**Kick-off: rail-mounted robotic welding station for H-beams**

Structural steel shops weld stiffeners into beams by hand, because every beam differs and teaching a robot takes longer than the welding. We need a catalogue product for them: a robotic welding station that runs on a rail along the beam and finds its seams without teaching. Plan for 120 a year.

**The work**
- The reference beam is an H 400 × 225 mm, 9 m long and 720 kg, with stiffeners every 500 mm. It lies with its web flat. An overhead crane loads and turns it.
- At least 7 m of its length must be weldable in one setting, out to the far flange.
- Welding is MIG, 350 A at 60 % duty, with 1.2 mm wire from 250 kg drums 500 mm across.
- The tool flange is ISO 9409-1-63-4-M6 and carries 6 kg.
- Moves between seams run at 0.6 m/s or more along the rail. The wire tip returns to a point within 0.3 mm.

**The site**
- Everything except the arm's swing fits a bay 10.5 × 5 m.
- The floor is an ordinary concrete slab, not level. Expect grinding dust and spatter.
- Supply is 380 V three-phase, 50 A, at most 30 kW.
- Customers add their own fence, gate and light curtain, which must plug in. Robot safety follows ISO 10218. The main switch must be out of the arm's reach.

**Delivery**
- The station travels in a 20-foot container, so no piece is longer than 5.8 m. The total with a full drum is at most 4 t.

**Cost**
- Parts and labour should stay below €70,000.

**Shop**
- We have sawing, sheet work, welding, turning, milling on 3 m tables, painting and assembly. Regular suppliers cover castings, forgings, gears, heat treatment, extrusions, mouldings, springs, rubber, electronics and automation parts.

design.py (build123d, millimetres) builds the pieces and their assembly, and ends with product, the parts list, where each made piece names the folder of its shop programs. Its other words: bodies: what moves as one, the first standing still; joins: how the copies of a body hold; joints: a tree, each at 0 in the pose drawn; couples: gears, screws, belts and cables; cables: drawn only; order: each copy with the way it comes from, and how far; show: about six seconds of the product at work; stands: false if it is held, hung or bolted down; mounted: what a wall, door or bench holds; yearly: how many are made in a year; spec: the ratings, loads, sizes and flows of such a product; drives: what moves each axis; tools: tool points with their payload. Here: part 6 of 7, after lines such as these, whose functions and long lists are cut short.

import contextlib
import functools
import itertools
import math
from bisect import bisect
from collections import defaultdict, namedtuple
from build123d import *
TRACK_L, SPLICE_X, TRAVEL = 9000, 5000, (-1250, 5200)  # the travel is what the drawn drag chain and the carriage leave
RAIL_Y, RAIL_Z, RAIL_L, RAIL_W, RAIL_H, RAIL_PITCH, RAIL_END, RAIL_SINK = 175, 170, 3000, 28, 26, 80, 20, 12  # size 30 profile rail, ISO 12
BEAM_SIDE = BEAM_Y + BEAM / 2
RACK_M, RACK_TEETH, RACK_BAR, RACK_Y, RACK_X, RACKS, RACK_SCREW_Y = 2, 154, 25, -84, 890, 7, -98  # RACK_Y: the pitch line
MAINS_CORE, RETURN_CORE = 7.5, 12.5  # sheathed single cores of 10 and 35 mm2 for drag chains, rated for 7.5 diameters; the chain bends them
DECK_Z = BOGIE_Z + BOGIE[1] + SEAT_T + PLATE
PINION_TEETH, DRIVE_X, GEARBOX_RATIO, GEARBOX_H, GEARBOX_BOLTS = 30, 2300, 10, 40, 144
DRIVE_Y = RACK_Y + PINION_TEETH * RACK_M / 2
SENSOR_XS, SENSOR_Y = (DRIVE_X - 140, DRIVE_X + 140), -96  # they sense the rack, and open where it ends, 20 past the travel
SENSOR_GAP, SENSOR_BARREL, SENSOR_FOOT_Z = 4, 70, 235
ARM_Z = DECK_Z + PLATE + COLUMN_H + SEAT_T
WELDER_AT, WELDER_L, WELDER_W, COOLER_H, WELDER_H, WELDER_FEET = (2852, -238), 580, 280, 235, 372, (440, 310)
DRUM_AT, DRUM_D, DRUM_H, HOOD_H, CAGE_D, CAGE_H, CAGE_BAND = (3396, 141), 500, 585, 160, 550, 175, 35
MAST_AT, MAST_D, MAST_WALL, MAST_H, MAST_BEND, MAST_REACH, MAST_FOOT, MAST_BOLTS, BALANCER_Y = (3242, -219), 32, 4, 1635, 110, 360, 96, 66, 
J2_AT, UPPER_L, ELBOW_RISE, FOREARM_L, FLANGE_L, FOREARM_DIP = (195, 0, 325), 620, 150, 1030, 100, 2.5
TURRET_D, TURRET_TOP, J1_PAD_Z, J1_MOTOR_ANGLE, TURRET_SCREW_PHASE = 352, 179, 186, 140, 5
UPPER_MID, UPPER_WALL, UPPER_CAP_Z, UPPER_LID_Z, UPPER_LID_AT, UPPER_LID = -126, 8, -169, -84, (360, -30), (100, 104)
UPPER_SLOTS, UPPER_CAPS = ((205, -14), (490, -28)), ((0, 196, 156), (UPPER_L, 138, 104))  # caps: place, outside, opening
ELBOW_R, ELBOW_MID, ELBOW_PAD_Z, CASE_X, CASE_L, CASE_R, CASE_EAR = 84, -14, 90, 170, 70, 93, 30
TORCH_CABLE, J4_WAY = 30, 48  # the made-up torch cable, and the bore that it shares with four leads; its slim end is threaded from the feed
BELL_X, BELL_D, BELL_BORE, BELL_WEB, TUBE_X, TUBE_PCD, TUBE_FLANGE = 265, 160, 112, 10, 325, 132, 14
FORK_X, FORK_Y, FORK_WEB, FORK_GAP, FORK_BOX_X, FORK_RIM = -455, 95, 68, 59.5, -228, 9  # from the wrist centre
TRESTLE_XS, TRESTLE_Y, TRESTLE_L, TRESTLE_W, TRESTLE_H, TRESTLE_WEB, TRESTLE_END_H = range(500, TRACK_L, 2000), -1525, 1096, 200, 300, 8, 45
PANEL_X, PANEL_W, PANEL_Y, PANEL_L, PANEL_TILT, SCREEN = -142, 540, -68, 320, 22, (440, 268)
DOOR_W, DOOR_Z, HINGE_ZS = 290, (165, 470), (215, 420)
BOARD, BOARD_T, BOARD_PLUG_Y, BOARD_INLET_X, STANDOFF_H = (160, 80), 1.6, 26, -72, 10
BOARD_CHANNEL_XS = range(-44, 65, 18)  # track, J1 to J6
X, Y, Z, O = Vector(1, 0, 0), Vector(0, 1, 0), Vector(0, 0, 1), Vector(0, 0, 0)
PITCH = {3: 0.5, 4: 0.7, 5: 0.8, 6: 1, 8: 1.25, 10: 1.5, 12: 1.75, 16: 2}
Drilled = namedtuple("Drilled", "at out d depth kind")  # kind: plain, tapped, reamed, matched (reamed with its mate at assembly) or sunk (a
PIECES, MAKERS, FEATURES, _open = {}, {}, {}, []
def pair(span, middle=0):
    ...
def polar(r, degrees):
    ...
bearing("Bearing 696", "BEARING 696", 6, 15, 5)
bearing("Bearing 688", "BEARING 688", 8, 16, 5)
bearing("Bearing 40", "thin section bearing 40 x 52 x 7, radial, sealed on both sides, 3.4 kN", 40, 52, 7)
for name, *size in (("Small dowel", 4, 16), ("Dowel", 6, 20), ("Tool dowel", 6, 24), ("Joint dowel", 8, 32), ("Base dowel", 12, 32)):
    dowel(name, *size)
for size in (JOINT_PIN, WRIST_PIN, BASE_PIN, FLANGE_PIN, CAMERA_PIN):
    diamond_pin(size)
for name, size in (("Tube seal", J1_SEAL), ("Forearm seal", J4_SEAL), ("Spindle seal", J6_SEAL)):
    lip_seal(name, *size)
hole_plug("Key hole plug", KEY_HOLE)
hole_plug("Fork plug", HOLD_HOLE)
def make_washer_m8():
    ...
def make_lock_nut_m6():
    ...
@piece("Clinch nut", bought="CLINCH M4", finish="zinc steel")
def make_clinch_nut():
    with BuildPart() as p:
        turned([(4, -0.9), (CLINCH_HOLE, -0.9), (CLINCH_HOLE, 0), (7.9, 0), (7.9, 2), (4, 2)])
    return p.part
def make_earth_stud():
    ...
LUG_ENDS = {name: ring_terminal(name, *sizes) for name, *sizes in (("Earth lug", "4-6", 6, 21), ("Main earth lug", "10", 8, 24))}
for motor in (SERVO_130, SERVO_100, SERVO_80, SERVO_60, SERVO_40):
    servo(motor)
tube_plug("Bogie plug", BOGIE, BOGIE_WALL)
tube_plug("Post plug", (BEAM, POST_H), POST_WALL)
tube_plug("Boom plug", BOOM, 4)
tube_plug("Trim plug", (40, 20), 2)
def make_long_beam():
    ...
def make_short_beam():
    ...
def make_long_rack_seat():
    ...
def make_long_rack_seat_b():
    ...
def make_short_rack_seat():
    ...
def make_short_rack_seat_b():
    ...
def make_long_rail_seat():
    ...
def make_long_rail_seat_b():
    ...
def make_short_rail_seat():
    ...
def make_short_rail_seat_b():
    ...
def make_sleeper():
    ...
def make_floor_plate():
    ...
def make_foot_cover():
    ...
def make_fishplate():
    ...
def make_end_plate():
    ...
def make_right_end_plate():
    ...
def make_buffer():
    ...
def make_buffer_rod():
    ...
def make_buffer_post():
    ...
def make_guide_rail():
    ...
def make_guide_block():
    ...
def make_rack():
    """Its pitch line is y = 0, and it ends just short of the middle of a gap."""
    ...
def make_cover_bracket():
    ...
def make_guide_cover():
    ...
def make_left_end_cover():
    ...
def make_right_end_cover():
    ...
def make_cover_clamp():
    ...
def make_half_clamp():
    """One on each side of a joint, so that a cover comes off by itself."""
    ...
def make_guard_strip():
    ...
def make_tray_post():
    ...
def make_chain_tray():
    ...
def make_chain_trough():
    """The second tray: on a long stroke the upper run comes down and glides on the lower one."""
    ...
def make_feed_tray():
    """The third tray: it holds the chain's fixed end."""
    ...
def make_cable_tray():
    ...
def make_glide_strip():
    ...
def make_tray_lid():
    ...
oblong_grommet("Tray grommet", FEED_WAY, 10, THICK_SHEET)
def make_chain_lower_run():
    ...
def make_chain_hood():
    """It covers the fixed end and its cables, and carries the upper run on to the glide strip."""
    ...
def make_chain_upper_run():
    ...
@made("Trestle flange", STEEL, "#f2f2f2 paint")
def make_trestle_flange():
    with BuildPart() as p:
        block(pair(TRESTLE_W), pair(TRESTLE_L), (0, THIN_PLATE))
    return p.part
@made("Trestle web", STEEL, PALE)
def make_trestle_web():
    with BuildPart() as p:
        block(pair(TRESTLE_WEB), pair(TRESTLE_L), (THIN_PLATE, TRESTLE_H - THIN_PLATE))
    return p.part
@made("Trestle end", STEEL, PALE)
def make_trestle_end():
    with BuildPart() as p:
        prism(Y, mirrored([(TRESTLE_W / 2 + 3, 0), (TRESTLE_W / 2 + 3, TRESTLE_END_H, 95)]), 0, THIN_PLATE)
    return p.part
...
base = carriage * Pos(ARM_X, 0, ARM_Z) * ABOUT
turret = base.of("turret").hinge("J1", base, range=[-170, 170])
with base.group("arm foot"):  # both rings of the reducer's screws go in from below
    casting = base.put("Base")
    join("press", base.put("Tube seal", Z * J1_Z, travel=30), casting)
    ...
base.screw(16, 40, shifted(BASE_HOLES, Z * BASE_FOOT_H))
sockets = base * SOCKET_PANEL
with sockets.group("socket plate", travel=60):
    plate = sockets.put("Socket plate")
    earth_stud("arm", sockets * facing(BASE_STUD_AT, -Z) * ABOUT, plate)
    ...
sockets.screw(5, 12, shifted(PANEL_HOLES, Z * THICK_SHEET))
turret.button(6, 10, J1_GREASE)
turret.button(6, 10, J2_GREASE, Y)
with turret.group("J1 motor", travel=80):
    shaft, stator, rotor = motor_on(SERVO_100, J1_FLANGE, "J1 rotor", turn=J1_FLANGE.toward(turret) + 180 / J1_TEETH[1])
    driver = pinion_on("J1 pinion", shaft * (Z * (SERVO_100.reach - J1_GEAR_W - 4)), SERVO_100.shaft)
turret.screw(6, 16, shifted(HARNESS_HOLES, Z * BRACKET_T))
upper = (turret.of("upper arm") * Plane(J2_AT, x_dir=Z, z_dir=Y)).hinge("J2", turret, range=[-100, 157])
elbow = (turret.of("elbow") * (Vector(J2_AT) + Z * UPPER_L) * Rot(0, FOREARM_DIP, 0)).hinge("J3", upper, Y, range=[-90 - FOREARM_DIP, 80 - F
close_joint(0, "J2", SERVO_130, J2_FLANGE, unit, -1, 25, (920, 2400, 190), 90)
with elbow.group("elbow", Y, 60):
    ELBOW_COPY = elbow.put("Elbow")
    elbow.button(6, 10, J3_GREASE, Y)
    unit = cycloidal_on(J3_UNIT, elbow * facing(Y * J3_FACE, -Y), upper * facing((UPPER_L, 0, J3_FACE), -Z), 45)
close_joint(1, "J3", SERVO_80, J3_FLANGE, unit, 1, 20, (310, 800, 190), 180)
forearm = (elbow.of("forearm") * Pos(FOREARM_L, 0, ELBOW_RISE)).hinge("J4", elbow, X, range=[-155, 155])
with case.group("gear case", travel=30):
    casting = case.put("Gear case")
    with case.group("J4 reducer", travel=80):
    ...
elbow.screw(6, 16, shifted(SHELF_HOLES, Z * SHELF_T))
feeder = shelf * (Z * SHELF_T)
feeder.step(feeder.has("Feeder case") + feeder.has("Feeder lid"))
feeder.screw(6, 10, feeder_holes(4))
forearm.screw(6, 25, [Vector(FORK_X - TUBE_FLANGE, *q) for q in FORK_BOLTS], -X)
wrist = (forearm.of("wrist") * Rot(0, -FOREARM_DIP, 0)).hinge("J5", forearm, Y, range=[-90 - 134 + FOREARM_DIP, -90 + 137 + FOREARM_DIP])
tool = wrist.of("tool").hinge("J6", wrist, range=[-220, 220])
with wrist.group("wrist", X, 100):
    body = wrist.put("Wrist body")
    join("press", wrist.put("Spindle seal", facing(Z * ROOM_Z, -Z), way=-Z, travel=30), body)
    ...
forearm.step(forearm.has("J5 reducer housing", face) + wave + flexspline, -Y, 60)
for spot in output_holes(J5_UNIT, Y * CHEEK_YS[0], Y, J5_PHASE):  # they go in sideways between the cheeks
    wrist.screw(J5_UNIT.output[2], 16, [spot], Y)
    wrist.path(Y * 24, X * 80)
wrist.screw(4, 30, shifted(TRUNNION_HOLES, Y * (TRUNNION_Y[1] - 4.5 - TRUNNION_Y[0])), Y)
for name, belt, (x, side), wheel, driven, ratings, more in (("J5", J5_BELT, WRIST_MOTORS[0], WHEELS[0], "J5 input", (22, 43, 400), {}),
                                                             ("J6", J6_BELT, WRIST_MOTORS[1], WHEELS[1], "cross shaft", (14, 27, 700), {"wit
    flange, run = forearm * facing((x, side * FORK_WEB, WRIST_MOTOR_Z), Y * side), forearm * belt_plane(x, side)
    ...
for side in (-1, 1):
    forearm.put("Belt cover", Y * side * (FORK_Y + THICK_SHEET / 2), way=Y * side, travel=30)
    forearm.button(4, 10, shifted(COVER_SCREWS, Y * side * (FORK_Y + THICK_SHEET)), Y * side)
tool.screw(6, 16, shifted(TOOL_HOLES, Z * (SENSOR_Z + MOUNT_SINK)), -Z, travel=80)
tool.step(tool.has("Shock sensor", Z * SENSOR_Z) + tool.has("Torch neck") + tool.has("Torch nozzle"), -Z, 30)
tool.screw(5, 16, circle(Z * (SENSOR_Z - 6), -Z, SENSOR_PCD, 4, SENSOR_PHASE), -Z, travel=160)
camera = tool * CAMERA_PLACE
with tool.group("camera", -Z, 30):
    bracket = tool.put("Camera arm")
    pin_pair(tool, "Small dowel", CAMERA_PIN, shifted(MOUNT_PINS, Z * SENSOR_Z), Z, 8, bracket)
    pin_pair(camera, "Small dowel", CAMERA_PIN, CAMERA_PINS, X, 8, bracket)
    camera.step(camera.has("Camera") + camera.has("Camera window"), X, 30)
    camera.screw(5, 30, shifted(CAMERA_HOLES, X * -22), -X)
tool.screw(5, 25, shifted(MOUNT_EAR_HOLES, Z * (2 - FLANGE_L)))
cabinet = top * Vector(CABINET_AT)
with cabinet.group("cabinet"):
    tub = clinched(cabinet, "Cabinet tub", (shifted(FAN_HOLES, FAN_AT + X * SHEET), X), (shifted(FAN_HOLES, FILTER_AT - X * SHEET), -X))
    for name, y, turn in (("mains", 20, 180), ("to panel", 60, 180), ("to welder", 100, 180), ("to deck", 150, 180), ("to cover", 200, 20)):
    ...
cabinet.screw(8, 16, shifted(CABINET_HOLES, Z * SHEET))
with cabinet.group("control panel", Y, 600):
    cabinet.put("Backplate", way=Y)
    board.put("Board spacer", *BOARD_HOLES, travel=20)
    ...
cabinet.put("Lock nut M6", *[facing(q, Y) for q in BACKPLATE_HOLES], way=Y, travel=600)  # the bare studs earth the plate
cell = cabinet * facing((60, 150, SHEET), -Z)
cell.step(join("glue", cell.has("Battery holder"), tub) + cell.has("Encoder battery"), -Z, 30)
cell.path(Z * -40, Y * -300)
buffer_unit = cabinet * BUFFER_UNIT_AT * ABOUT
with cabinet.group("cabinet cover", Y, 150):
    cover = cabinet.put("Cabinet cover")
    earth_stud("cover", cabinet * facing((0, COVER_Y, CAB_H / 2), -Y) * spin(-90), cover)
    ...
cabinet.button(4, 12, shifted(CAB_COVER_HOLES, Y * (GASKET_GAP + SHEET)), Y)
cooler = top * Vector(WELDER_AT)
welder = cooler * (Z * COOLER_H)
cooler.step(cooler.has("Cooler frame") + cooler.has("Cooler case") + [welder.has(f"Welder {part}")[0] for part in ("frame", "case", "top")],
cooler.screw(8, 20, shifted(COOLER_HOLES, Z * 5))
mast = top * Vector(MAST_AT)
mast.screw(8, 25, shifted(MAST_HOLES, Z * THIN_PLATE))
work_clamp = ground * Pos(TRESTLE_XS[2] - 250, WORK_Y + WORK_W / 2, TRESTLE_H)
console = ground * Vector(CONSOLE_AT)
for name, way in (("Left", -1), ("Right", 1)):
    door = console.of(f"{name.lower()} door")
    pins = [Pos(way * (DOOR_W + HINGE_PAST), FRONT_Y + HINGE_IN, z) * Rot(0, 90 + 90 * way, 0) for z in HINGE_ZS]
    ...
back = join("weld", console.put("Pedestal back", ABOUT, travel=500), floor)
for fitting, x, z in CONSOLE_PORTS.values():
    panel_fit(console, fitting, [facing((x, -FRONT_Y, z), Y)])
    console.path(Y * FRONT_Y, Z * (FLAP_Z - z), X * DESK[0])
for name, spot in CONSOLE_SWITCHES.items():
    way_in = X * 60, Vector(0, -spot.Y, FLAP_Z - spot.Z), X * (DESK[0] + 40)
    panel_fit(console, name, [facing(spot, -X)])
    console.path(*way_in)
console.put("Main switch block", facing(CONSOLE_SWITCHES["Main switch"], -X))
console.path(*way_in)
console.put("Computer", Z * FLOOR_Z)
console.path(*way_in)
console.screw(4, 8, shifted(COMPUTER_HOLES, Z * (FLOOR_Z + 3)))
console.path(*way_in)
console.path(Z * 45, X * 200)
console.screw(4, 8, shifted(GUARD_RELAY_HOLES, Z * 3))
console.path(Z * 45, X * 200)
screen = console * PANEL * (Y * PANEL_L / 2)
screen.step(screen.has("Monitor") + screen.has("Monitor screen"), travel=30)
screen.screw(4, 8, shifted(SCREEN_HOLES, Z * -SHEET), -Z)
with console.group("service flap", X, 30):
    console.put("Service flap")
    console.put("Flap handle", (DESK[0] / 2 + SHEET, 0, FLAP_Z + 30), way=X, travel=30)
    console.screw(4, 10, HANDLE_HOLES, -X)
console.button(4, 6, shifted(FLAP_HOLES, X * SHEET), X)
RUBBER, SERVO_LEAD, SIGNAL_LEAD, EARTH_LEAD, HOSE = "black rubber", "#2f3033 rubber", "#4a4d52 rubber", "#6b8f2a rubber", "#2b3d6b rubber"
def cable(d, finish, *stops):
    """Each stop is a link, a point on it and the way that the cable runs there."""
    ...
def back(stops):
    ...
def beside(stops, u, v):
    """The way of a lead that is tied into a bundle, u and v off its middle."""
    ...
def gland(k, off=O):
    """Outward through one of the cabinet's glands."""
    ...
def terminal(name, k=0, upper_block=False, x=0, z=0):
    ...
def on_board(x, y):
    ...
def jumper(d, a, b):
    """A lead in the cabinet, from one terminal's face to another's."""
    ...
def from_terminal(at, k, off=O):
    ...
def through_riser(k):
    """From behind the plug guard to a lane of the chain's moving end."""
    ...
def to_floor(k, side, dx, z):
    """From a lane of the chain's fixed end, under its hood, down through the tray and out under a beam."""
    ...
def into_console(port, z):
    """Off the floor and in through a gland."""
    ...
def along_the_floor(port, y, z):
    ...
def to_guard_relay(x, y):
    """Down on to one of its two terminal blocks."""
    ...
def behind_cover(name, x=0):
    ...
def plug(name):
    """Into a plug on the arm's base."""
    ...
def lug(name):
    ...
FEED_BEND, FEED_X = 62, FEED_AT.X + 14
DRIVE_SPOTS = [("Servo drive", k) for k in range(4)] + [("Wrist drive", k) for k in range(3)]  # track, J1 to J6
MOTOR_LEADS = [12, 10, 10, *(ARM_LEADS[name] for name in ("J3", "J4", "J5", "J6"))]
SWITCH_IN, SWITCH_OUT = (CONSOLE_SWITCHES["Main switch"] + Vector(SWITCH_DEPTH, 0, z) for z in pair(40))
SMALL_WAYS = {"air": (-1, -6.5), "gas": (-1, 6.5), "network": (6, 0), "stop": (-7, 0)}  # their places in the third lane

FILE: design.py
AIR, GAS, NETWORK, STOP_CIRCUIT = (beside(through_riser(2), *off) for off in SMALL_WAYS.values())

# Mains: from the works to the main switch in the console, and from there in single cores along the floor and through the chain: three phases, neutral and earth
cable(20, RUBBER, *into_console("supply", 10), (console, (-240, 150, 280), Z), (console, (-240, 150, 450), Z), (console, SWITCH_IN, -X))
MAINS_ENDS = [terminal("Contactor", 0, True, x) for x in (-11, 0, 11)] + [terminal("Breakers", 0, True, -24)]
for k in range(5):
    off = polar(6.5, 72 * k + 252)
    moving = beside([*gland(0), (carriage, (2300, 110, 400), (-1, -0.5, 0)), *through_riser(1)], *off)
    fixed = [*to_floor(1, -1, -36, 11), *along_the_floor("mains", -445, 11)]
    if k < len(MAINS_ENDS):
        x = -115 + 10 * (k + 1) if k < 3 else -135
        cable(MAINS_CORE, RUBBER, (cabinet, MAINS_ENDS[k], Y), (cabinet, (x, 100, 220), -Z), *moving)
        cable(MAINS_CORE, RUBBER, *beside([*fixed, (console, (-160, 150, 280), Z), (console, (-200, 150, 470), Z), (console, SWITCH_OUT, -X)], *off))
    else:
        cable(MAINS_CORE, EARTH_LEAD, lug("mains"), *moving)
        cable(MAINS_CORE, EARTH_LEAD, *beside(fixed, *off), *back([lug("to chain")]))

# The welding return in three cores, network, stop circuit, gas and air, on each side of the chain
for k in range(3):
    off = polar(7.3, 120 * k)
    cable(RETURN_CORE, RUBBER, *back(beside(back([(welder, (-WELDER_L / 2 - 18, 70, 70), -X), (carriage, (2450, -130, 555), (-0.3, 0.6, -1)), (carriage, (2410, -5, 405), (-0.7, 1, -0.5)),
                                                  (carriage, (2300, 42, 385), -X), *through_riser(0)]), *off)))
    cable(RETURN_CORE, RUBBER, *beside([*to_floor(0, -1, 48, 14), (ground, (FEED_X - 170, -525, 14), -X), (ground, (4380, -525, 14), -X), (work_clamp, (0, 420, 14 - TRESTLE_H), -Y), (work_clamp, Z * -48, Z)], *off))
cable(9, SIGNAL_LEAD, *from_terminal(terminal("Motion controller", z=-6), 2, Z * 3.8), *NETWORK)
cable(9, SIGNAL_LEAD, *beside(to_floor(2, -1, 0, 5), *SMALL_WAYS["network"]), *along_the_floor("network", -482, 4.5), (console, (0, 110, GLAND_Z), -Y))
STOP_LEAD = from_terminal(terminal("Safety relay", 0, True, -4, 7), 2, Z * -4.6)
cable(7, SIGNAL_LEAD, *STOP_LEAD, *STOP_CIRCUIT)
cable(7, SIGNAL_LEAD, *beside(to_floor(2, -1, 0, 5), *SMALL_WAYS["stop"]), *along_the_floor("stop", -467, 3.5), (console, (-20, 140, 300), (0.3, -0.3, 1)), *to_guard_relay(30, 33))

for name in ("air", "gas"):
    cable(8, HOSE, *beside(to_floor(2, 1, 0, 11), *SMALL_WAYS[name]))
cable(8, HOSE, *back(AIR), (air_unit, *AIR_PORTS["in"]))
cable(8, HOSE, *back([(air_unit, *AIR_PORTS["cleaner"])]), (carriage, (2070, 320, 390), (-1, 0, -0.2)), (carriage, (1560, 305, 385), (-1, 0, 0.3)),
      (carriage, (1330, 150, 500), (-1, -0.7, 0.8)), (cleaner, (37, -30, 30), -X))
cable(ARM_LEADS["air"], HOSE, *back([(air_unit, *AIR_PORTS["camera"])]), (carriage, (2205, 40, 555), (0.1, -1, 0.3)), plug("air"))
cable(8, HOSE, *back(GAS), (carriage, (2180, 40, 500), (0.3, -0.6, 1)), plug("gas"))

# Earth leads of 10 mm2: from the works' cable to the console, on to the track, and from the cabinet to the deck, the panel's earth block and the welder's cable; lighter ones for its cover, the arm, the computer and the doors
cable(6, EARTH_LEAD, lug("supply"), (console, (-240, 298, GLAND_Z - 7), Y))
cable(6, EARTH_LEAD, lug("track"), (ground, (SPLICE_X + 60, BEAM_SIDE + 50, 30), (-1, 0, -0.4)), (ground, (FEED_X + 85, 120, 3), -Y), (ground, (FEED_X + 85, -230, 3), -Y),
      (ground, (FEED_X + 40, -340, 33), (-1, -1, 0)), *along_the_floor("earth", -497, 3), *back([lug("to track")]))
cable(6, EARTH_LEAD, lug("to deck"), (cabinet, (-190, 165, 70), Z), *gland(7, Y * 5.4), (carriage, (2500, 290, 400), (-0.3, -0.6, -1)), *back([lug("deck")]))
cable(6, EARTH_LEAD, lug("to panel"), (cabinet, (-210, 45, 60), Z), (cabinet, (-210, 45, 190), Z), (cabinet, (-210, -40, 275), -Y), (cabinet, terminal("Breakers", x=-28), -Y))
cable(6, EARTH_LEAD, lug("to welder"), gland(4, Z * -7)[0])
cable(5, EARTH_LEAD, lug("to cover"), (cabinet, (-40, 150, 60), (1, 0, 1)), *back([lug("cover")]))
cable(4, EARTH_LEAD, lug("arm"), (sockets, (-50, -24, -30), (-1, 0, -0.2)), (sockets, PORTS["power"].at + Vector(0, -18, -9), Z))
cable(4, EARTH_LEAD, lug("console"), (console, (60, 298, GLAND_Z - 4), Y))
for name, way in (("left door", -1), ("right door", 1)):
    cable(4, EARTH_LEAD, lug(f"to {name}"), (console, (way * (DOOR_W - 50), FRONT_Y + 50, DOOR_Z[0] + 40), Z), *back([lug(name)]))

# On the carriage: the motors' cables, in a power trunk and an encoder trunk to the arm; camera and shock sensor; the welder's supply; switches, oiler, cleaner and the welder's two control leads
cable(MOTOR_LEADS[0], SERVO_LEAD, (cabinet, terminal(*DRIVE_SPOTS[0], x=20), Y), *gland(1), (carriage, (2380, 130, 510), (-1, -1, 0.3)), PLUGS["track rotor"])
for k, port, d, y, x in ((3, "power", 21, 200, 0), (5, "encoders", 14, 260, -12)):
    head = GLAND_SPOTS[k] + X * 70
    cable(d, SERVO_LEAD, (cabinet, head, -X), *gland(k), (carriage, (2300, y, 550), (-1, -0.6, 0.6)), plug(port))
    for n in range(1, len(DRIVE_SPOTS)):
        cable(MOTOR_LEADS[n] - 2 if port == "power" else 4, SERVO_LEAD, (cabinet, terminal(*DRIVE_SPOTS[n], x=x), Y), (cabinet, head + Vector(0, *polar(d / 3, 60 * n)), -X))
for k, port in enumerate(("camera", "sensor")):
    off = Vector(0, -1.5, 8 * k - 4)
    cable(7, SIGNAL_LEAD, *from_terminal(terminal("Motion controller", 0, True, 16 * k - 16), 7, off), (carriage, (2330, 250, 640 + 14 * k), (-1, -1.2, 0.3)), plug(port))
cable(20, RUBBER, (cabinet, terminal("Contactor", 1), Y), (cabinet, (-60, 60, 200), (0, 0.7, -1)), *gland(4), (carriage, (2455, 205, 375), -Y), (carriage, (2450, -60, 420), (0, -1, 0.6)),
      (carriage, (2470, -200, 600), (0.1, -0.4, 1)), (welder, (4 - WELDER_L / 2, 20, 130), X))
TO_SENSORS = [[(carriage, (x + 20 * (1 - k), 40, DECK_Z + 60), (-0.5 * (1 - k), -1, 0)), *[(carriage, (x, SENSOR_Y, z), -Z) for z in (DECK_Z + 22, RAIL_Z + RACK_BAR + SENSOR_GAP + SENSOR_BARREL + 12)]]
              for k, x in enumerate(SENSOR_XS)]
TO_WELDER = [[(carriage, (2500, 100, 520 + z), (0, -1, 0.6)), (carriage, (2510, -170, 730 + z), (0, -1, 0.3)), (welder, (4 - WELDER_L / 2, 0, 170 + z), X)] for z in (0, 20)]
TO_OILER = [(carriage, (2440, -100, 470), (0, -1, 0.3)), (oiler, (22, 0, 155), -X)]
TO_CLEANER = [(carriage, (2100, 290, 345), -X), (carriage, (1560, 290, 380), (-1, 0, 0.3)), (carriage, (1320, 170, 520), (-1, -0.5, 0.8)), (cleaner, (37, 0, 30), -X)]
for name, first, ends in (("Safety relay", 0, [*TO_SENSORS, TO_WELDER[0]]), ("Motion controller", 3, [TO_OILER, TO_CLEANER, TO_WELDER[1]])):
    for k, end in enumerate(ends):
        cable(5, SIGNAL_LEAD, *from_terminal(terminal(name, x=8 * k - 8, z=7), 6, Vector(0, *polar(5.5, 60 * (first + k)))), *end)
cable(5, SIGNAL_LEAD, *from_terminal(terminal("Motion controller", x=-16, z=7), 6), (carriage, (2330, 290, 400), (-1, -0.5, 0)), (air_unit, *AIR_PORTS["valve"]))
cable(4, "clear plastic", (oiler, (60, 65, 40), Y), (top, (DRIVE_X + 110, DRIVE_Y - 25, 45), Y), (top, (DRIVE_X + 110, DRIVE_Y, 0), -Z),
      (top, (DRIVE_X + 100, DRIVE_Y, -110), (-0.3, 0, -1)), (top, (DRIVE_X + 36, DRIVE_Y, PINION_Z + 14), -X))  # oil to the pinion

# In the cabinet, mains: through both contactors to the breaker, and on from drive to drive; the 24 V supply branches off first
for x in (-11, 0, 11):
    jumper(6, terminal("Contactor", 0, x=x), terminal("Contactor", 1, True, x))
    jumper(6, terminal("Contactor", 1, x=x, z=8), terminal("Breakers", 0, True, x + 14))
jumper(6, terminal("Contactor", 0, True, -11, 8), terminal("Breakers", 0, True, -12, 8))
jumper(8, terminal("Breakers", x=14), terminal(*DRIVE_SPOTS[0], True, z=-10))
jumper(6, terminal("Breakers", x=-19), terminal("Power supply", 0, True))
for k, (a, b) in enumerate(zip(DRIVE_SPOTS, DRIVE_SPOTS[1:])):
    z = 10 * (-1) ** k
    jumper(8 if a[0] == b[0] == "Servo drive" else 7, terminal(*a, True, z=z), terminal(*b, True, z=z))
    jumper(4, terminal(*a, True, 12, -z), terminal(*b, True, -12, -z))  # bus
    jumper(3, terminal(*a, x=12, z=14), terminal(*b, x=-12, z=14))  # safe torque off
# 24 V, each lead behind its fuse
jumper(5, terminal("Power supply", x=12), terminal("Fuse block"))
jumper(4, terminal("Fuse block", 0, True, 3, 7), terminal("Safety relay", 0, True, 4, 7))
cable(3, SIGNAL_LEAD, *[(cabinet, terminal("Fuse block", 0, True, -4) + Y * y, Y) for y in (0, 45)], STOP_LEAD[1])  # the guard relay's pair in the stop cable
jumper(4, terminal("Fuse block", 0, True, 3), terminal("Motion controller", 0, True, 16, 7))
cable(4, SIGNAL_LEAD, (cabinet, terminal("Fuse block", 0, True, 0, -7), Y), (cabinet, (-90, -10, 250), (-1, 0.2, -1)), (cabinet, FAN_AT + Vector(0, 48, 30), -X))
# The stop circuit
cable(6, SIGNAL_LEAD, behind_cover("Stop button"), (cabinet, (-190, 90, 370), -Y), (cabinet, terminal("Safety relay", 0, True, -12, 7), -Y))
for k in range(2):
    jumper(4, terminal("Safety relay", 0, True, -12 + 6 * k, -7), terminal("Contactor", k, True, 0, -9))
jumper(3, terminal("Safety relay", x=-8, z=-7), terminal(*DRIVE_SPOTS[0], x=-12, z=14))
jumper(5, terminal("Safety relay", 0, True, 4, -7), terminal("Motion controller", 0, True, 16, -7))
jumper(5, terminal("Safety relay", 0, True, 13), on_board(BOARD_INLET_X, 0))
# Bus; for each brake its coil and its drive's contact, and the controller's output and sense line; the track encoder's battery
jumper(4, terminal("Motion controller", x=16, z=-6), terminal(*DRIVE_SPOTS[-1], True, 12))
for k, (x, spot) in enumerate(zip(BOARD_CHANNEL_XS, DRIVE_SPOTS)):
    jumper(4, on_board(x, BOARD_PLUG_Y), terminal(*spot, x=12, z=-10))
    jumper(3, on_board(x - 4, -BOARD_PLUG_Y), terminal(*spot, x=12, z=4))
    jumper(3, on_board(x + 4, -BOARD_PLUG_Y), terminal("Motion controller", x=21, z=9 - 3 * k))
CELL_ENDS = [Vector(x, CELL_AT.Y, CELL_AT.Z - 3) for x in pair(56)]
for k, end in enumerate(CELL_ENDS):
    cable(2, SIGNAL_LEAD, (cell, end, -Z), (cabinet, (-60, 30 + 4 * k, 40), -X), (cabinet, terminal(*DRIVE_SPOTS[0], x=4 * k - 16, z=-10), -Y))

# Brake release: from the fuse block ahead of the safety relay, through the buffer unit, the button and the selector to each coil; the cover's leads have plugs, and slack to reach them
cable(4, SIGNAL_LEAD, (cabinet, terminal("Fuse block", z=-7), Y), (cabinet, (170, 40, 110), (0, 1, -0.3)), (buffer_unit, (0, BUFFER_UNIT[2] + 8, -27), -Y))
cable(4, SIGNAL_LEAD, (buffer_unit, (-30, BUFFER_UNIT[2] + 8, 27), Y), (cabinet, (140, 100, 260), Z), *back([behind_cover("Release button", 5)]))
cable(4, SIGNAL_LEAD, behind_cover("Release button", -5), (cabinet, (95, 175, 320), -X), *back([behind_cover("Release selector", 8)]))
for k, x in enumerate(BOARD_CHANNEL_XS):
    link, spot, way = behind_cover("Release selector", -2)
    cable(3, SIGNAL_LEAD, (link, spot + (X * 4).rotate(Axis.Y, 360 * k / len(BOARD_CHANNEL_XS)), way), (cabinet, (200, 50, 370 - 4 * k), -Y), (cabinet, on_board(x + 5, BOARD_PLUG_Y), -Y))

# In the console: its switches and the guards' sockets to the guard relay; mains, screen and keyboard
for k, name in enumerate(("Stop button", "Reset button", "Override switch")):
    cable(5, SIGNAL_LEAD, (console, CONSOLE_SWITCHES[name] + X * SWITCH_L, X), (console, (-100, CONSOLE_SWITCHES[name].Y, 640), X), *to_guard_relay(15 - 15 * k, -33))
for k, (_, x, z) in enumerate(port for port in CONSOLE_PORTS.values() if port[0] == "Guard socket"):
    cable(6, SIGNAL_LEAD, (console, (x, -FRONT_Y - 9, z), -Y), (console, (x / 2 + 100, 130, 400), (0, -0.3, 1)), *to_guard_relay(15 - 15 * k, 33))
cable(9, RUBBER, *into_console("computer", 4.5), (console, (60, 110, GLAND_Z), -Y))
cable(8, RUBBER, (console, (-90, 110, 120), Y), (console, (PANEL_X, 190, 300), Z), (console, (PANEL_X, 150, DESK_TOP - 10), Z), (screen, O, Z))
cable(4, RUBBER, (console, KEYBOARD_AT + Vector(0, 78, 6), Y), (console, DESK_WAY + Vector(0, -20, 20), Y), (console, DESK_WAY, -Z), (console, (-110, -170, 200), -Z), (console, (-90, -110, 120), Y))


def up_the_base(port, slot, off=O):
    """From a socket's back under the deck and up through J1, where the cables lie in a ring round the air hose, which has no slot."""
    dx, dy = (0, 0) if slot is None else polar(15, 40 * slot)
    spot = PORTS[port].at
    return [(sockets, spot + off - Z * 9, -Z), (base, (-165, 2.6 * dy - 4 * (dx > 0), 22), (1, -0.004 * spot.X, -0.5)), (base, (dx - 42, 1.4 * dy, 12 - 0.4 * dx), X),
            (base, (dx, dy, 53 - 0.4 * dx), Z), (turret, (dx, dy, J1_PAD_Z + 12), Z)]


def motor_lead(slot):
    """A motor's cable starts at the power socket; its encoder's screened cores leave it in the base for their own."""
    stops, ring = up_the_base("power", slot, Vector(polar(15, 60 * slot))), Vector(polar(5, 60 * slot))
    cable(3, SIGNAL_LEAD, (sockets, PORTS["encoders"].at + ring - Z * 9, -Z), stops[1])
    return stops


def up_the_arm(name):
    """In a bow that lets J2 lean fully forward, then through the upper arm, whose two grommets grip it."""
    off, ((x0, y0), (x1, y1)), face = LEAD_XS[name], UPPER_SLOTS, SLOT_Z + UPPER_WALL
    lane = (y0 + y1) / 2 - 0.8 * off
    return [(turret, (-95 - off / 2, -25 + off / 2, 470), (-0.1, 0, 1)), (upper, (x0 + 110 + off / 2, -170, 10 + off / 2), Y), (upper, (x0 + 15 + off, y0 - 15, -5), (-0.4, 0.4, -1)),
            *[(upper, (x0 + off, y0, z), -Z) for z in (face + 4, SLOT_Z - 3)], (upper, (x0 + off + 70, lane, UPPER_MID - 14), X), (upper, (x1 + off - 70, lane, UPPER_MID - 14), X),
            *[(upper, (x1 + off, y1, z), Z) for z in (SLOT_Z - 3, face + 4)]]


def along_the_forearm(k):
    """In a bight below the elbow, through J4 under the torch cable, and into the fork beside it."""
    (dy, dz), y = polar(19.5, 210 + 40 * k), -70 + 8 * k
    return [(elbow, (25, y + 20, -190), (1, 0, -0.8)), (elbow, (135, y, -160), (0.5, 0, 1)), (elbow, (112, y, -20), (-0.2, 0, 1)), (elbow, (95, y + 12, 85), (0.1, 0.5, 1)),
            (elbow, (CASE_X - 8, dy, ELBOW_RISE + dz), X), (elbow, (BELL_X + 20, dy, ELBOW_RISE + dz), X), (forearm, (FORK_X - 20, *((-26, 2), (-20, -5), (-21, -14), (23, -8))[k]), X)]


def to_the_camera(name, k):
    """Beside the torch cable in a bow for J5, and from the clip in a loop that gives J6 its whole turn."""
    out, z = 9 * k, -12 - 9 * k
    return [*[(forearm, (x, -20, z), X) for x in (J6_MOTOR_X - 22, J5_MOTOR_X + 22)], (forearm, (-190, -26 - out, 20), (1, 0, 0.5)), (forearm, (-50, -28 - out, 62), X),
            *[(wrist, CLIP_AT + CLIP_WAYS[name] + Z * z, -Z) for z in (12, -6)], (wrist, (95 + out, -90 - out, -135), (0.7, -0.8, -0.3)),
            (tool, (185 + out, -115 - out, -85), (0.8, 0.3, 0.7)), (tool, (228 + 2 * out, -15, -45 - out), (0, 1, -0.3)), (camera, CAMERA_PORTS[name], -Z)]


def to_the_feeder(name):
    port = FEEDER_PORTS[name]
    return [(elbow, (-110, port.Y, -160), (-1, 0, 0.1)), (elbow, (-275, port.Y, 40), Z), (feeder, port, X)]


for k, end in enumerate(CELL_ENDS):  # the battery's two leads go to its poles of the encoder socket
    start, pole = end + X * BASE_CELL_X, PORTS["encoders"].at + Vector(3 * k - 1.5, 8.5, -9)
    cable(2, SIGNAL_LEAD, (sockets, start, -Z), (sockets, ((start.X + pole.X) / 2, 16 + 3 * k, -36), -X), (sockets, pole, Z))
cable(MOTOR_LEADS[1], SERVO_LEAD, *motor_lead(4), (turret, (10, -25, 280), (0.2, -0.9, 1)), (turret, (J1_MOTOR_AT.X + 40, -65, 320), (-1, 0, 0.3)), PLUGS["J1 rotor"])
cable(MOTOR_LEADS[2], SERVO_LEAD, *motor_lead(2), (turret, (25, 80, 295), (0.2, 1, 0.5)), PLUGS["J2 rotor"])
cable(ARM_LEADS["J3"], SERVO_LEAD, *motor_lead(3), *up_the_arm("J3"), (elbow, (-20, 40, -215), Y), (elbow, (0, 140, -120), (0, 0.1, 1)), PLUGS["J3 rotor"])
cable(ARM_LEADS["J4"], SERVO_LEAD, *motor_lead(5), *up_the_arm("J4"), (elbow, (30, 30, -205), (0.7, 1, 0)), (elbow, (105, 130, -40), (0, 0.3, 1)), (elbow, (68, 150, 70), (-0.2, -0.1, 1)),
      PLUGS["J4 rotor"])
cable(ARM_LEADS["J6"], SERVO_LEAD, *motor_lead(6), *up_the_arm("J6"), *along_the_forearm(0), (forearm, (FORK_X + 16, -26, -13), (1, -0.1, -0.6)),
      (forearm, (J6_MOTOR_X - 21, -29, -22), X), PLUGS["J6 rotor"])
cable(ARM_LEADS["J5"], SERVO_LEAD, *motor_lead(7), *up_the_arm("J5"), *along_the_forearm(3), (forearm, (J6_MOTOR_X - 22, 24, -14), (1, 0.1, -0.1)), (forearm, (J5_MOTOR_X - 24, 29, -23), X), PLUGS["J5 rotor"])
cable(ARM_LEADS["camera"], SIGNAL_LEAD, *up_the_base("camera", 8), *up_the_arm("camera"), *along_the_forearm(1), *to_the_camera("camera", 0))
cable(ARM_LEADS["air"], HOSE, *up_the_base("air", None), *up_the_arm("air"), *along_the_forearm(2), *to_the_camera("air", 1))
cable(ARM_LEADS["sensor"], SIGNAL_LEAD, *up_the_base("sensor", 0), *up_the_arm("sensor"), *to_the_feeder("sensor"))
cable(ARM_LEADS["gas"], HOSE, *up_the_base("gas", 1), *up_the_arm("gas"), *to_the_feeder("gas"))

# The hose pack from welder and cooler to the feeder: a loop on the deck for J1, through the turret's eye, and a bow for J2 and J3
HOSE_PACK = [(carriage, (2425, -330, 490), (-0.3, -0.1, -1)), (carriage, (2320, -340, 380), -X), (carriage, (2110, -338, 392), (-1, 0, 0.15)), (carriage, (2015, -325, 510), (0.1, 0.1, 1)),
             (carriage, (2180, -240, 670), (0.5, 0.8, 0.4)), (carriage, (2150, -40, 725), (-0.7, 0.7, 0.05)), (turret, (-250, -30, 198), (1, -0.2, 0)),
             *[(turret, HARNESS_EYE + Z * (J1_PAD_Z + rise), Z) for rise in (-6, 12)], (turret, (-380, -10, 560), (-0.8, 0.1, 0.6)), (upper, (520, -825, 25), X), (elbow, (-400, 44, 150), X)]
for d, finish, start, off, port in ((20, RUBBER, (welder, (-WELDER_L / 2 - 18, -70, 70), -X), (9, 0), "power"), (9, SIGNAL_LEAD, (welder, (-WELDER_L / 2 - 18, -20, 70), -X), (-14.5, 0), "control"),
                                    (10, HOSE, (cooler, (-WELDER_L / 2 - 16, -30, 150), -X), (-10.3, -10.3), "flow"), (10, HOSE, (cooler, (-WELDER_L / 2 - 16, 30, 150), -X), (-10.3, 10.3), "return")):
    cable(d, finish, start, *beside(HOSE_PACK, *off)[finish == HOSE:], (feeder, FEEDER_PORTS[port], X))

# The wire's conduit, which sags from the balancer
cable(11, SIGNAL_LEAD, (drum, Z * (DRUM_H + HOOD_H - 30), Z), (drum, (30, -40, 1250), Z), (mast, (0, BALANCER_Y, MAST_H - 134), -X), (carriage, (2680, 110, 1220), -X), (carriage, (2150, 30, 1600), (-1, -0.1, 0.5)),
      (feeder, (FEEDER_ENDS[0], 0, FEEDER_AXIS), X))
# The torch cable holds the power braid in its return hose, the flow hose, liner, gas hose and sensor lead. Its bow between the prongs is 460 long from the motors to 66 down
# the wrist, where a bend of three diameters clears the bush; such bends take 454 at J5's 137 degrees, and less at its other end.
TORCH_BOW = [((-245, 0, 1), 37), ((-144, 0, 79), 37), ((-90, 0, 97), 0), ((-27, 0, 71), -45)]  # places, and the slope there
cable(TORCH_CABLE, RUBBER, (feeder, (FEEDER_ENDS[1], 0, FEEDER_AXIS), X), *[(elbow, (x, 0, ELBOW_RISE + 2), X) for x in (CASE_X - 8, BELL_X + 20)],
      (forearm, (FORK_X - 20, 0, -14), (1, 0, -0.08)), *[(forearm, (x, 0, -17), X) for x in (J6_MOTOR_X - 20, J5_MOTOR_X + 20)],
      *[(forearm, spot, X.rotate(Axis.Y, -slope)) for spot, slope in TORCH_BOW], (wrist, Z * 8, -Z), (wrist, Z * -66, -Z), (tool, Z * (SENSOR_Z - 30), -Z))


def over(reach, height, **more):
    """The joints that hold the torch upright, with the wrist centre at a reach from J1 and a height above the floor."""
    dx, dz, fore = reach - J2_AT[0], height - ARM_Z - J2_AT[2], math.hypot(FOREARM_L, ELBOW_RISE)
    span = math.hypot(dx, dz)
    lean = math.atan2(dx, dz) - math.acos((UPPER_L ** 2 + span ** 2 - fore ** 2) / (2 * UPPER_L * span))
    dip = math.atan2(UPPER_L * math.cos(lean) - dz, dx - UPPER_L * math.sin(lean)) + math.atan2(ELBOW_RISE, FOREARM_L)
    j2, pitch = round(math.degrees(lean), 1), round(math.degrees(dip) - FOREARM_DIP, 1)
    return {"J2": j2, "J3": pitch - j2, "J5": -pitch, **more}


WELD_Z, CLEAR_Z = 968, 1180  # of the wrist centre
SHOW = [{"move": over(1270, CLEAR_Z, track=1170, J1=90), "seconds": 2},  # to a bay of the beam
        {"move": over(1262, WELD_Z), "seconds": 0.6},
        {"move": {"track": 1540}, "seconds": 1.4, "steady": True},  # web to flange
        {"move": over(1200, WELD_Z + 20, track=1470, J6=90), "seconds": 0.7},
        {"move": over(1200, WELD_Z, track=1480), "seconds": 0.2},
        {"move": over(1450, WELD_Z), "seconds": 1.2, "steady": True},  # web to stiffener
        {"move": over(1350, CLEAR_Z + 100, track=1400), "seconds": 0.6},
        {"move": {"track": 2300, "J4": 30, "J6": -140}, "seconds": 1.5},  # the camera scans the next bays
        {"move": dict.fromkeys(("track", "J1", "J2", "J3", "J4", "J5", "J6"), 0), "seconds": 3.5}]

def list_threads():
    """The tapped holes of bought units."""
    for name, entry in PIECES.items():
        holes = [h for h in FEATURES[name] if isinstance(h, Drilled) and h.kind == "tapped"]
        if holes and "bought" in entry:
            entry["threads"] = [{"male": False, "d": h.d, "pitch": PITCH[h.d], "from": list(h.at), "to": list(h.at - h.out * h.depth)} for h in holes]


if __name__ == "__main__":
    assembly = Compound(children=[
        *[place * make_floor_plate() for place in PLACES["Floor plate"]],  # Floor plate
        *[place * make_long_beam() for place in PLACES["Long beam"]],  # Long beam
        *[place * make_sleeper() for place in PLACES["Sleeper"]],  # Sleeper
        *[place * make_long_rack_seat() for place in PLACES["Long rack seat"]],  # Long rack seat
        *[place * make_long_rack_seat_b() for place in PLACES["Long rack seat B"]],  # Long rack seat B
        *[place * make_long_rail_seat() for place in PLACES["Long rail seat"]],  # Long rail seat
        *[place * make_long_rail_seat_b() for place in PLACES["Long rail seat B"]],  # Long rail seat B
        *[place * make_tray_post() for place in PLACES["Tray post"]],  # Tray post
        *[place * MAKERS["Post plug"]() for place in PLACES["Post plug"]],  # Post plug
        *[place * MAKERS["Jack screw M16x60"]() for place in PLACES["Jack screw M16x60"]],  # Jack screw M16x60
        *[place * MAKERS["Screw M12x45"]() for place in PLACES["Screw M12x45"]],  # Screw M12x45
        *[place * make_short_beam() for place in PLACES["Short beam"]],  # Short beam
        *[place * make_short_rack_seat() for place in PLACES["Short rack seat"]],  # Short rack seat
        *[place * make_short_rack_seat_b() for place in PLACES["Short rack seat B"]],  # Short rack seat B
        *[place * make_short_rail_seat() for place in PLACES["Short rail seat"]],  # Short rail seat
        *[place * make_short_rail_seat_b() for place in PLACES["Short rail seat B"]],  # Short rail seat B
        *[place * make_earth_stud() for place in PLACES["Earth stud"]],  # Earth stud
        *[place * make_fishplate() for place in PLACES["Fishplate"]],  # Fishplate
        *[place * MAKERS["Screw M8x20"]() for place in PLACES["Screw M8x20"]],  # Screw M8x20
        *[place * MAKERS["Dowel"]() for place in PLACES["Dowel"]],  # Dowel
        *[place * MAKERS["Main earth lug"]() for place in PLACES["Main earth lug"]],  # Main earth lug
        *[place * make_lock_nut_m6() for place in PLACES["Lock nut M6"]],  # Lock nut M6
        *[place * make_guide_rail() for place in PLACES["Guide rail"]],  # Guide rail
        *[place * MAKERS["Screw M8x25"]() for place in PLACES["Screw M8x25"]],  # Screw M8x25
        *[place * make_rack() for place in PLACES["Rack"]],  # Rack
        *[place * MAKERS["Screw M6x30"]() for place in PLACES["Screw M6x30"]],  # Screw M6x30
        *[place * MAKERS["Joint dowel"]() for place in PLACES["Joint dowel"]],  # Joint dowel
        *[place * make_guide_block() for place in PLACES["Guide block"]],  # Guide block
        *[place * make_guard_strip() for place in PLACES["Guard strip"]],  # Guard strip
        *[place * MAKERS["Button screw M5x10"]() for place in PLACES["Button screw M5x10"]],  # Button screw M5x10
        *[place * make_foot_cover() for place in PLACES["Foot cover"]],  # Foot cover
        *[place * make_bogie_tube() for place in PLACES["Bogie tube"]],  # Bogie tube
        *[place * make_bogie_seat() for place in PLACES["Bogie seat"]],  # Bogie seat
        *[place * make_tongue() for place in PLACES["Tongue"]],  # Tongue
        *[place * MAKERS["Bogie plug"]() for place in PLACES["Bogie plug"]],  # Bogie plug
        *[place * make_washer_m8() for place in PLACES["Washer M8"]],  # Washer M8
        *[place * MAKERS["Screw M8x30"]() for place in PLACES["Screw M8x30"]],  # Screw M8x30
        *[place * make_cover_bracket() for place in PLACES["Cover bracket"]],  # Cover bracket
        *[place * MAKERS["Screw M6x16"]() for place in PLACES["Screw M6x16"]],  # Screw M6x16
        *[place * make_guide_cover() for place in PLACES["Guide cover"]],  # Guide cover
        *[place * make_left_end_cover() for place in PLACES["Left end cover"]],  # Left end cover
        *[place * make_right_end_cover() for place in PLACES["Right end cover"]],  # Right end cover
        *[place * make_cover_clamp() for place in PLACES["Cover clamp"]],  # Cover clamp
        *[place * make_half_clamp() for place in PLACES["Half clamp"]],  # Half clamp
        *[place * make_end_plate() for place in PLACES["End plate"]],  # End plate
        *[place * make_buffer_post() for place in PLACES["Buffer post"]],  # Buffer post
        *[place * MAKERS["Screw M12x30"]() for place in PLACES["Screw M12x30"]],  # Screw M12x30
        *[place * make_buffer() for place in PLACES["Buffer"]],  # Buffer
        *[place * make_buffer_rod() for place in PLACES["Buffer rod"]],  # Buffer rod
        *[place * make_right_end_plate() for place in PLACES["Right end plate"]],  # Right end plate
        *[place * make_chain_tray() for place in PLACES["Chain tray"]],  # Chain tray
        *[place * MAKERS["Button screw M5x8"]() for place in PLACES["Button screw M5x8"]],  # Button screw M5x8
        *[place * make_chain_trough() for place in PLACES["Chain trough"]],  # Chain trough
        *[place * make_feed_tray() for place in PLACES["Feed tray"]],  # Feed tray
        *[place * make_glide_strip() for place in PLACES["Glide strip"]],  # Glide strip
        *[place * MAKERS["Tray grommet"]() for place in PLACES["Tray grommet"]],  # Tray grommet
        *[place * make_cable_tray() for place in PLACES["Cable tray"]],  # Cable tray
        *[place * make_tray_lid() for place in PLACES["Tray lid"]],  # Tray lid
        *[place * make_chain_lower_run() for place in PLACES["Chain lower run"]],  # Chain lower run
        *[place * make_chain_hood() for place in PLACES["Chain hood"]],  # Chain hood
        *[place * make_chain_upper_run() for place in PLACES["Chain upper run"]],  # Chain upper run
        *[place * MAKERS["Button screw M6x16"]() for place in PLACES["Button screw M6x16"]],  # Button screw M6x16
        *[place * make_arm_deck() for place in PLACES["Arm deck"]],  # Arm deck
        *[place * make_sensor_bracket() for place in PLACES["Sensor bracket"]],  # Sensor bracket
        *[place * make_sensor_nut() for place in PLACES["Sensor nut"]],  # Sensor nut
        *[place * make_travel_sensor() for place in PLACES["Travel sensor"]],  # Travel sensor
        *[place * MAKERS["Screw M10x20"]() for place in PLACES["Screw M10x20"]],  # Screw M10x20
        *[place * make_arm_skirt() for place in PLACES["Arm skirt"]],  # Arm skirt
        *[place * MAKERS["Button screw M6x12"]() for place in PLACES["Button screw M6x12"]],  # Button screw M6x12
        *[place * make_plant_deck() for place in PLACES["Plant deck"]],  # Plant deck
        *[place * make_cage_stave() for place in PLACES["Cage stave"]],  # Cage stave
        *[place * make_cage_hoop() for place in PLACES["Cage hoop"]],  # Cage hoop
        *[place * make_plant_skirt() for place in PLACES["Plant skirt"]],  # Plant skirt
        *[place * make_track_gearbox_case() for place in PLACES["Track gearbox case"]],  # Track gearbox case
        *[place * make_track_gearbox_input() for place in PLACES["Track gearbox input"]],  # Track gearbox input
        *[place * make_track_gearbox_output() for place in PLACES["Track gearbox output"]],  # Track gearbox output
        *[place * make_track_pinion() for place in PLACES["Track pinion"]],  # Track pinion
        *[place * make_end_washer() for place in PLACES["End washer"]],  # End washer
        *[place * MAKERS["Screw M10x25"]() for place in PLACES["Screw M10x25"]],  # Screw M10x25
        *[place * MAKERS["Servo 130 stator"]() for place in PLACES["Servo 130 stator"]],  # Servo 130 stator
        *[place * MAKERS["Servo 130 brake"]() for place in PLACES["Servo 130 brake"]],  # Servo 130 brake
        *[place * MAKERS["Servo 130 encoder"]() for place in PLACES["Servo 130 encoder"]],  # Servo 130 encoder
        *[place * MAKERS["Servo 130 rotor"]() for place in PLACES["Servo 130 rotor"]],  # Servo 130 rotor
        *[place * MAKERS["Set screw M6x8"]() for place in PLACES["Set screw M6x8"]],  # Set screw M6x8
        *[place * MAKERS["Key hole plug"]() for place in PLACES["Key hole plug"]],  # Key hole plug
        *[place * make_oiler_tank() for place in PLACES["Oiler tank"]],  # Oiler tank
        *[place * make_oiler_pump() for place in PLACES["Oiler pump"]],  # Oiler pump
        *[place * make_oiler_lid() for place in PLACES["Oiler lid"]],  # Oiler lid
        *[place * make_air_unit() for place in PLACES["Air unit"]],  # Air unit
        *[place * make_riser_foot() for place in PLACES["Riser foot"]],  # Riser foot
        *[place * make_riser_column() for place in PLACES["Riser column"]],  # Riser column
        *[place * make_riser_gusset() for place in PLACES["Riser gusset"]],  # Riser gusset
        *[place * make_chain_boom() for place in PLACES["Chain boom"]],  # Chain boom
        *[place * make_chain_guide() for place in PLACES["Chain guide"]],  # Chain guide
        *[place * make_cleaner_boom() for place in PLACES["Cleaner boom"]],  # Cleaner boom
        *[place * make_riser_top() for place in PLACES["Riser top"]],  # Riser top
        *[place * make_cleaner_stalk() for place in PLACES["Cleaner stalk"]],  # Cleaner stalk
        *[place * make_cleaner_plate() for place in PLACES["Cleaner plate"]],  # Cleaner plate
        *[place * MAKERS["Riser grommet"]() for place in PLACES["Riser grommet"]],  # Riser grommet
        *[place * MAKERS["Screw M16x40"]() for place in PLACES["Screw M16x40"]],  # Screw M16x40
        *[place * MAKERS["Boom plug"]() for place in PLACES["Boom plug"]],  # Boom plug
        *[place * make_plug_guard() for place in PLACES["Plug guard"]],  # Plug guard
        *[place * MAKERS["Screw M6x12"]() for place in PLACES["Screw M6x12"]],  # Screw M6x12
        *[place * make_cable_duct() for place in PLACES["Cable duct"]],  # Cable duct
        *[place * make_cleaner_column() for place in PLACES["Cleaner column"]],  # Cleaner column
        *[place * make_cleaner_cutter() for place in PLACES["Cleaner cutter"]],  # Cleaner cutter
        *[place * make_cleaner_tray() for place in PLACES["Cleaner tray"]],  # Cleaner tray
        *[place * make_cleaner_sprayer() for place in PLACES["Cleaner sprayer"]],  # Cleaner sprayer
        *[place * MAKERS["Screw M8x16"]() for place in PLACES["Screw M8x16"]],  # Screw M8x16
        *[place * MAKERS["Base dowel"]() for place in PLACES["Base dowel"]],  # Base dowel
        *[place * MAKERS["Base diamond pin"]() for place in PLACES["Base diamond pin"]],  # Base diamond pin
        *[place * MAKERS["Joint diamond pin"]() for place in PLACES["Joint diamond pin"]],  # Joint diamond pin
        *[place * make_base() for place in PLACES["Base"]],  # Base
        *[place * MAKERS["Tube seal"]() for place in PLACES["Tube seal"]],  # Tube seal
        *[place * MAKERS["Stop bush"]() for place in PLACES["Stop bush"]],  # Stop bush
        *[place * MAKERS["Stop sleeve"]() for place in PLACES["Stop sleeve"]],  # Stop sleeve
        *[place * make_j1_reducer_carrier() for place in PLACES["J1 reducer carrier"]],  # J1 reducer carrier
        *[place * make_j1_reducer_input() for place in PLACES["J1 reducer input"]],  # J1 reducer input
        *[place * MAKERS["J1 reducer bearing"]() for place in PLACES["J1 reducer bearing"]],  # J1 reducer bearing
        *[place * make_j1_reducer_case() for place in PLACES["J1 reducer case"]],  # J1 reducer case
        *[place * MAKERS["J1 reducer seal"]() for place in PLACES["J1 reducer seal"]],  # J1 reducer seal
        *[place * MAKERS["J1 reducer O-ring"]() for place in PLACES["J1 reducer O-ring"]],  # J1 reducer O-ring
        *[place * make_j1_carrier_o_ring() for place in PLACES["J1 carrier O-ring"]],  # J1 carrier O-ring
        *[place * make_j1_gear() for place in PLACES["J1 gear"]],  # J1 gear
        *[place * MAKERS["Screw M5x30"]() for place in PLACES["Screw M5x30"]],  # Screw M5x30
        *[place * make_turret() for place in PLACES["Turret"]],  # Turret
        *[place * MAKERS["Screw M8x35"]() for place in PLACES["Screw M8x35"]],  # Screw M8x35
        *[place * MAKERS["Screw M10x35"]() for place in PLACES["Screw M10x35"]],  # Screw M10x35

        *[place * make_j1_cable_tube() for place in PLACES["J1 cable tube"]],  # J1 cable tube
        *[place * make_socket_plate() for place in PLACES["Socket plate"]],  # Socket plate
        *[place * MAKERS["Harness socket"]() for place in PLACES["Harness socket"]],  # Harness socket
        *[place * MAKERS["Harness socket nut"]() for place in PLACES["Harness socket nut"]],  # Harness socket nut
        *[place * MAKERS["Encoder socket"]() for place in PLACES["Encoder socket"]],  # Encoder socket
        *[place * MAKERS["Encoder socket nut"]() for place in PLACES["Encoder socket nut"]],  # Encoder socket nut
        *[place * MAKERS["Service socket"]() for place in PLACES["Service socket"]],  # Service socket
        *[place * MAKERS["Service socket nut"]() for place in PLACES["Service socket nut"]],  # Service socket nut
        *[place * MAKERS["Gas coupling"]() for place in PLACES["Gas coupling"]],  # Gas coupling
        *[place * MAKERS["Gas coupling nut"]() for place in PLACES["Gas coupling nut"]],  # Gas coupling nut
        *[place * MAKERS["Air coupling"]() for place in PLACES["Air coupling"]],  # Air coupling
        *[place * MAKERS["Air coupling nut"]() for place in PLACES["Air coupling nut"]],  # Air coupling nut
        *[place * MAKERS["Earth lug"]() for place in PLACES["Earth lug"]],  # Earth lug
        *[place * make_battery_holder() for place in PLACES["Battery holder"]],  # Battery holder
        *[place * make_encoder_battery() for place in PLACES["Encoder battery"]],  # Encoder battery
        *[place * MAKERS["Screw M5x12"]() for place in PLACES["Screw M5x12"]],  # Screw M5x12
        *[place * MAKERS["Button screw M6x10"]() for place in PLACES["Button screw M6x10"]],  # Button screw M6x10
        *[place * MAKERS["Servo 100 stator"]() for place in PLACES["Servo 100 stator"]],  # Servo 100 stator
        *[place * MAKERS["Servo 100 brake"]() for place in PLACES["Servo 100 brake"]],  # Servo 100 brake
        *[place * MAKERS["Servo 100 encoder"]() for place in PLACES["Servo 100 encoder"]],  # Servo 100 encoder
        *[place * MAKERS["Servo 100 rotor"]() for place in PLACES["Servo 100 rotor"]],  # Servo 100 rotor
        *[place * make_j1_pinion() for place in PLACES["J1 pinion"]],  # J1 pinion
        *[place * MAKERS["Set screw M5x6"]() for place in PLACES["Set screw M5x6"]],  # Set screw M5x6
        *[place * make_harness_bracket() for place in PLACES["Harness bracket"]],  # Harness bracket
        *[place * MAKERS["Grommet"]() for place in PLACES["Grommet"]],  # Grommet
        *[place * MAKERS["J2 reducer output"]() for place in PLACES["J2 reducer output"]],  # J2 reducer output
        *[place * MAKERS["J2 reducer bearing"]() for place in PLACES["J2 reducer bearing"]],  # J2 reducer bearing
        *[place * MAKERS["J2 reducer case"]() for place in PLACES["J2 reducer case"]],  # J2 reducer case
        *[place * MAKERS["J2 reducer seal"]() for place in PLACES["J2 reducer seal"]],  # J2 reducer seal
        *[place * MAKERS["J2 reducer O-ring"]() for place in PLACES["J2 reducer O-ring"]],  # J2 reducer O-ring
        *[place * MAKERS["Screw M8x55"]() for place in PLACES["Screw M8x55"]],  # Screw M8x55
        *[place * make_upper_arm() for place in PLACES["Upper arm"]],  # Upper arm
        *[place * MAKERS["Harness grommet"]() for place in PLACES["Harness grommet"]],  # Harness grommet
        *[place * make_shoulder_cap() for place in PLACES["Shoulder cap"]],  # Shoulder cap
        *[place * MAKERS["Button screw M5x12"]() for place in PLACES["Button screw M5x12"]],  # Button screw M5x12
        *[place * MAKERS["J2 reducer input"]() for place in PLACES["J2 reducer input"]],  # J2 reducer input
        *[place * make_harness_lid() for place in PLACES["Harness lid"]],  # Harness lid
        *[place * make_elbow() for place in PLACES["Elbow"]],  # Elbow
        *[place * MAKERS["J3 reducer output"]() for place in PLACES["J3 reducer output"]],  # J3 reducer output
        *[place * MAKERS["J3 reducer bearing"]() for place in PLACES["J3 reducer bearing"]],  # J3 reducer bearing
        *[place * MAKERS["J3 reducer case"]() for place in PLACES["J3 reducer case"]],  # J3 reducer case
        *[place * MAKERS["J3 reducer seal"]() for place in PLACES["J3 reducer seal"]],  # J3 reducer seal
        *[place * MAKERS["J3 reducer O-ring"]() for place in PLACES["J3 reducer O-ring"]],  # J3 reducer O-ring
        *[place * MAKERS["Screw M6x45"]() for place in PLACES["Screw M6x45"]],  # Screw M6x45
        *[place * make_elbow_cap() for place in PLACES["Elbow cap"]],  # Elbow cap
        *[place * MAKERS["Servo 80 stator"]() for place in PLACES["Servo 80 stator"]],  # Servo 80 stator
        *[place * MAKERS["Servo 80 brake"]() for place in PLACES["Servo 80 brake"]],  # Servo 80 brake
        *[place * MAKERS["Servo 80 encoder"]() for place in PLACES["Servo 80 encoder"]],  # Servo 80 encoder
        *[place * MAKERS["Servo 80 rotor"]() for place in PLACES["Servo 80 rotor"]],  # Servo 80 rotor
        *[place * MAKERS["J3 reducer input"]() for place in PLACES["J3 reducer input"]],  # J3 reducer input
        *[place * MAKERS["Screw M6x20"]() for place in PLACES["Screw M6x20"]],  # Screw M6x20
        *[place * make_gear_case() for place in PLACES["Gear case"]],  # Gear case
        *[place * make_j4_reducer_input() for place in PLACES["J4 reducer input"]],  # J4 reducer input
        *[place * make_j4_reducer_output() for place in PLACES["J4 reducer output"]],  # J4 reducer output
        *[place * make_j4_reducer_housing() for place in PLACES["J4 reducer housing"]],  # J4 reducer housing
        *[place * MAKERS["J4 reducer O-ring"]() for place in PLACES["J4 reducer O-ring"]],  # J4 reducer O-ring
        *[place * make_j4_gear() for place in PLACES["J4 gear"]],  # J4 gear
        *[place * MAKERS["Screw M4x20"]() for place in PLACES["Screw M4x20"]],  # Screw M4x20
        *[place * MAKERS["Screw M5x20"]() for place in PLACES["Screw M5x20"]],  # Screw M5x20
        *[place * make_j4_cable_tube() for place in PLACES["J4 cable tube"]],  # J4 cable tube
        *[place * MAKERS["Servo 60 stator"]() for place in PLACES["Servo 60 stator"]],  # Servo 60 stator
        *[place * MAKERS["Servo 60 brake"]() for place in PLACES["Servo 60 brake"]],  # Servo 60 brake
        *[place * MAKERS["Servo 60 encoder"]() for place in PLACES["Servo 60 encoder"]],  # Servo 60 encoder
        *[place * MAKERS["Servo 60 rotor"]() for place in PLACES["Servo 60 rotor"]],  # Servo 60 rotor
        *[place * make_j4_pinion() for place in PLACES["J4 pinion"]],  # J4 pinion
        *[place * MAKERS["Set screw M4x5"]() for place in PLACES["Set screw M4x5"]],  # Set screw M4x5
        *[place * MAKERS["Screw M5x16"]() for place in PLACES["Screw M5x16"]],  # Screw M5x16
        *[place * MAKERS["Screw M10x50"]() for place in PLACES["Screw M10x50"]],  # Screw M10x50
        *[place * make_feeder_shelf() for place in PLACES["Feeder shelf"]],  # Feeder shelf
        *[place * make_feeder_case() for place in PLACES["Feeder case"]],  # Feeder case
        *[place * make_feeder_lid() for place in PLACES["Feeder lid"]],  # Feeder lid
        *[place * MAKERS["Screw M6x10"]() for place in PLACES["Screw M6x10"]],  # Screw M6x10
        *[place * MAKERS["Small dowel"]() for place in PLACES["Small dowel"]],  # Small dowel
        *[place * MAKERS["Flange diamond pin"]() for place in PLACES["Flange diamond pin"]],  # Flange diamond pin
        *[place * MAKERS["Wrist diamond pin"]() for place in PLACES["Wrist diamond pin"]],  # Wrist diamond pin
        *[place * MAKERS["Camera diamond pin"]() for place in PLACES["Camera diamond pin"]],  # Camera diamond pin
        *[place * make_forearm_bell() for place in PLACES["Forearm bell"]],  # Forearm bell
        *[place * MAKERS["Forearm seal"]() for place in PLACES["Forearm seal"]],  # Forearm seal
        *[place * make_forearm_tube() for place in PLACES["Forearm tube"]],  # Forearm tube
        *[place * MAKERS["Screw M6x25"]() for place in PLACES["Screw M6x25"]],  # Screw M6x25
        *[place * make_fork() for place in PLACES["Fork"]],  # Fork
        *[place * MAKERS["Fork plug"]() for place in PLACES["Fork plug"]],  # Fork plug
        *[place * make_wrist_body() for place in PLACES["Wrist body"]],  # Wrist body
        *[place * MAKERS["Spindle seal"]() for place in PLACES["Spindle seal"]],  # Spindle seal
        *[place * make_lay_shaft() for place in PLACES["Lay shaft"]],  # Lay shaft
        *[place * MAKERS["Bearing 696 inner ring"]() for place in PLACES["Bearing 696 inner ring"]],  # Bearing 696 inner ring
        *[place * MAKERS["Bearing 696 outer ring"]() for place in PLACES["Bearing 696 outer ring"]],  # Bearing 696 outer ring
        *[place * make_bearing_sleeve() for place in PLACES["Bearing sleeve"]],  # Bearing sleeve
        *[place * MAKERS["Set screw M3x8"]() for place in PLACES["Set screw M3x8"]],  # Set screw M3x8
        *[place * make_mitre_spacer() for place in PLACES["Mitre spacer"]],  # Mitre spacer
        *[place * make_mitre_gear() for place in PLACES["Mitre gear"]],  # Mitre gear
        *[place * make_j6_reducer_input() for place in PLACES["J6 reducer input"]],  # J6 reducer input
        *[place * make_j6_reducer_output() for place in PLACES["J6 reducer output"]],  # J6 reducer output
        *[place * make_j6_reducer_housing() for place in PLACES["J6 reducer housing"]],  # J6 reducer housing
        *[place * make_j6_gear() for place in PLACES["J6 gear"]],  # J6 gear
        *[place * MAKERS["Screw M4x25"]() for place in PLACES["Screw M4x25"]],  # Screw M4x25
        *[place * make_tool_spindle() for place in PLACES["Tool spindle"]],  # Tool spindle
        *[place * MAKERS["Screw M4x16"]() for place in PLACES["Screw M4x16"]],  # Screw M4x16
        *[place * make_cable_bush() for place in PLACES["Cable bush"]],  # Cable bush
        *[place * make_lead_clip() for place in PLACES["Lead clip"]],  # Lead clip
        *[place * MAKERS["Screw M4x12"]() for place in PLACES["Screw M4x12"]],  # Screw M4x12
        *[place * make_j5_reducer_input() for place in PLACES["J5 reducer input"]],  # J5 reducer input
        *[place * make_j5_reducer_output() for place in PLACES["J5 reducer output"]],  # J5 reducer output
        *[place * make_j5_reducer_housing() for place in PLACES["J5 reducer housing"]],  # J5 reducer housing
        *[place * MAKERS["Screw M3x16"]() for place in PLACES["Screw M3x16"]],  # Screw M3x16
        *[place * make_trunnion() for place in PLACES["Trunnion"]],  # Trunnion
        *[place * MAKERS["Bearing 40 inner ring"]() for place in PLACES["Bearing 40 inner ring"]],  # Bearing 40 inner ring
        *[place * MAKERS["Bearing 40 outer ring"]() for place in PLACES["Bearing 40 outer ring"]],  # Bearing 40 outer ring
        *[place * make_snap_ring() for place in PLACES["Snap ring"]],  # Snap ring
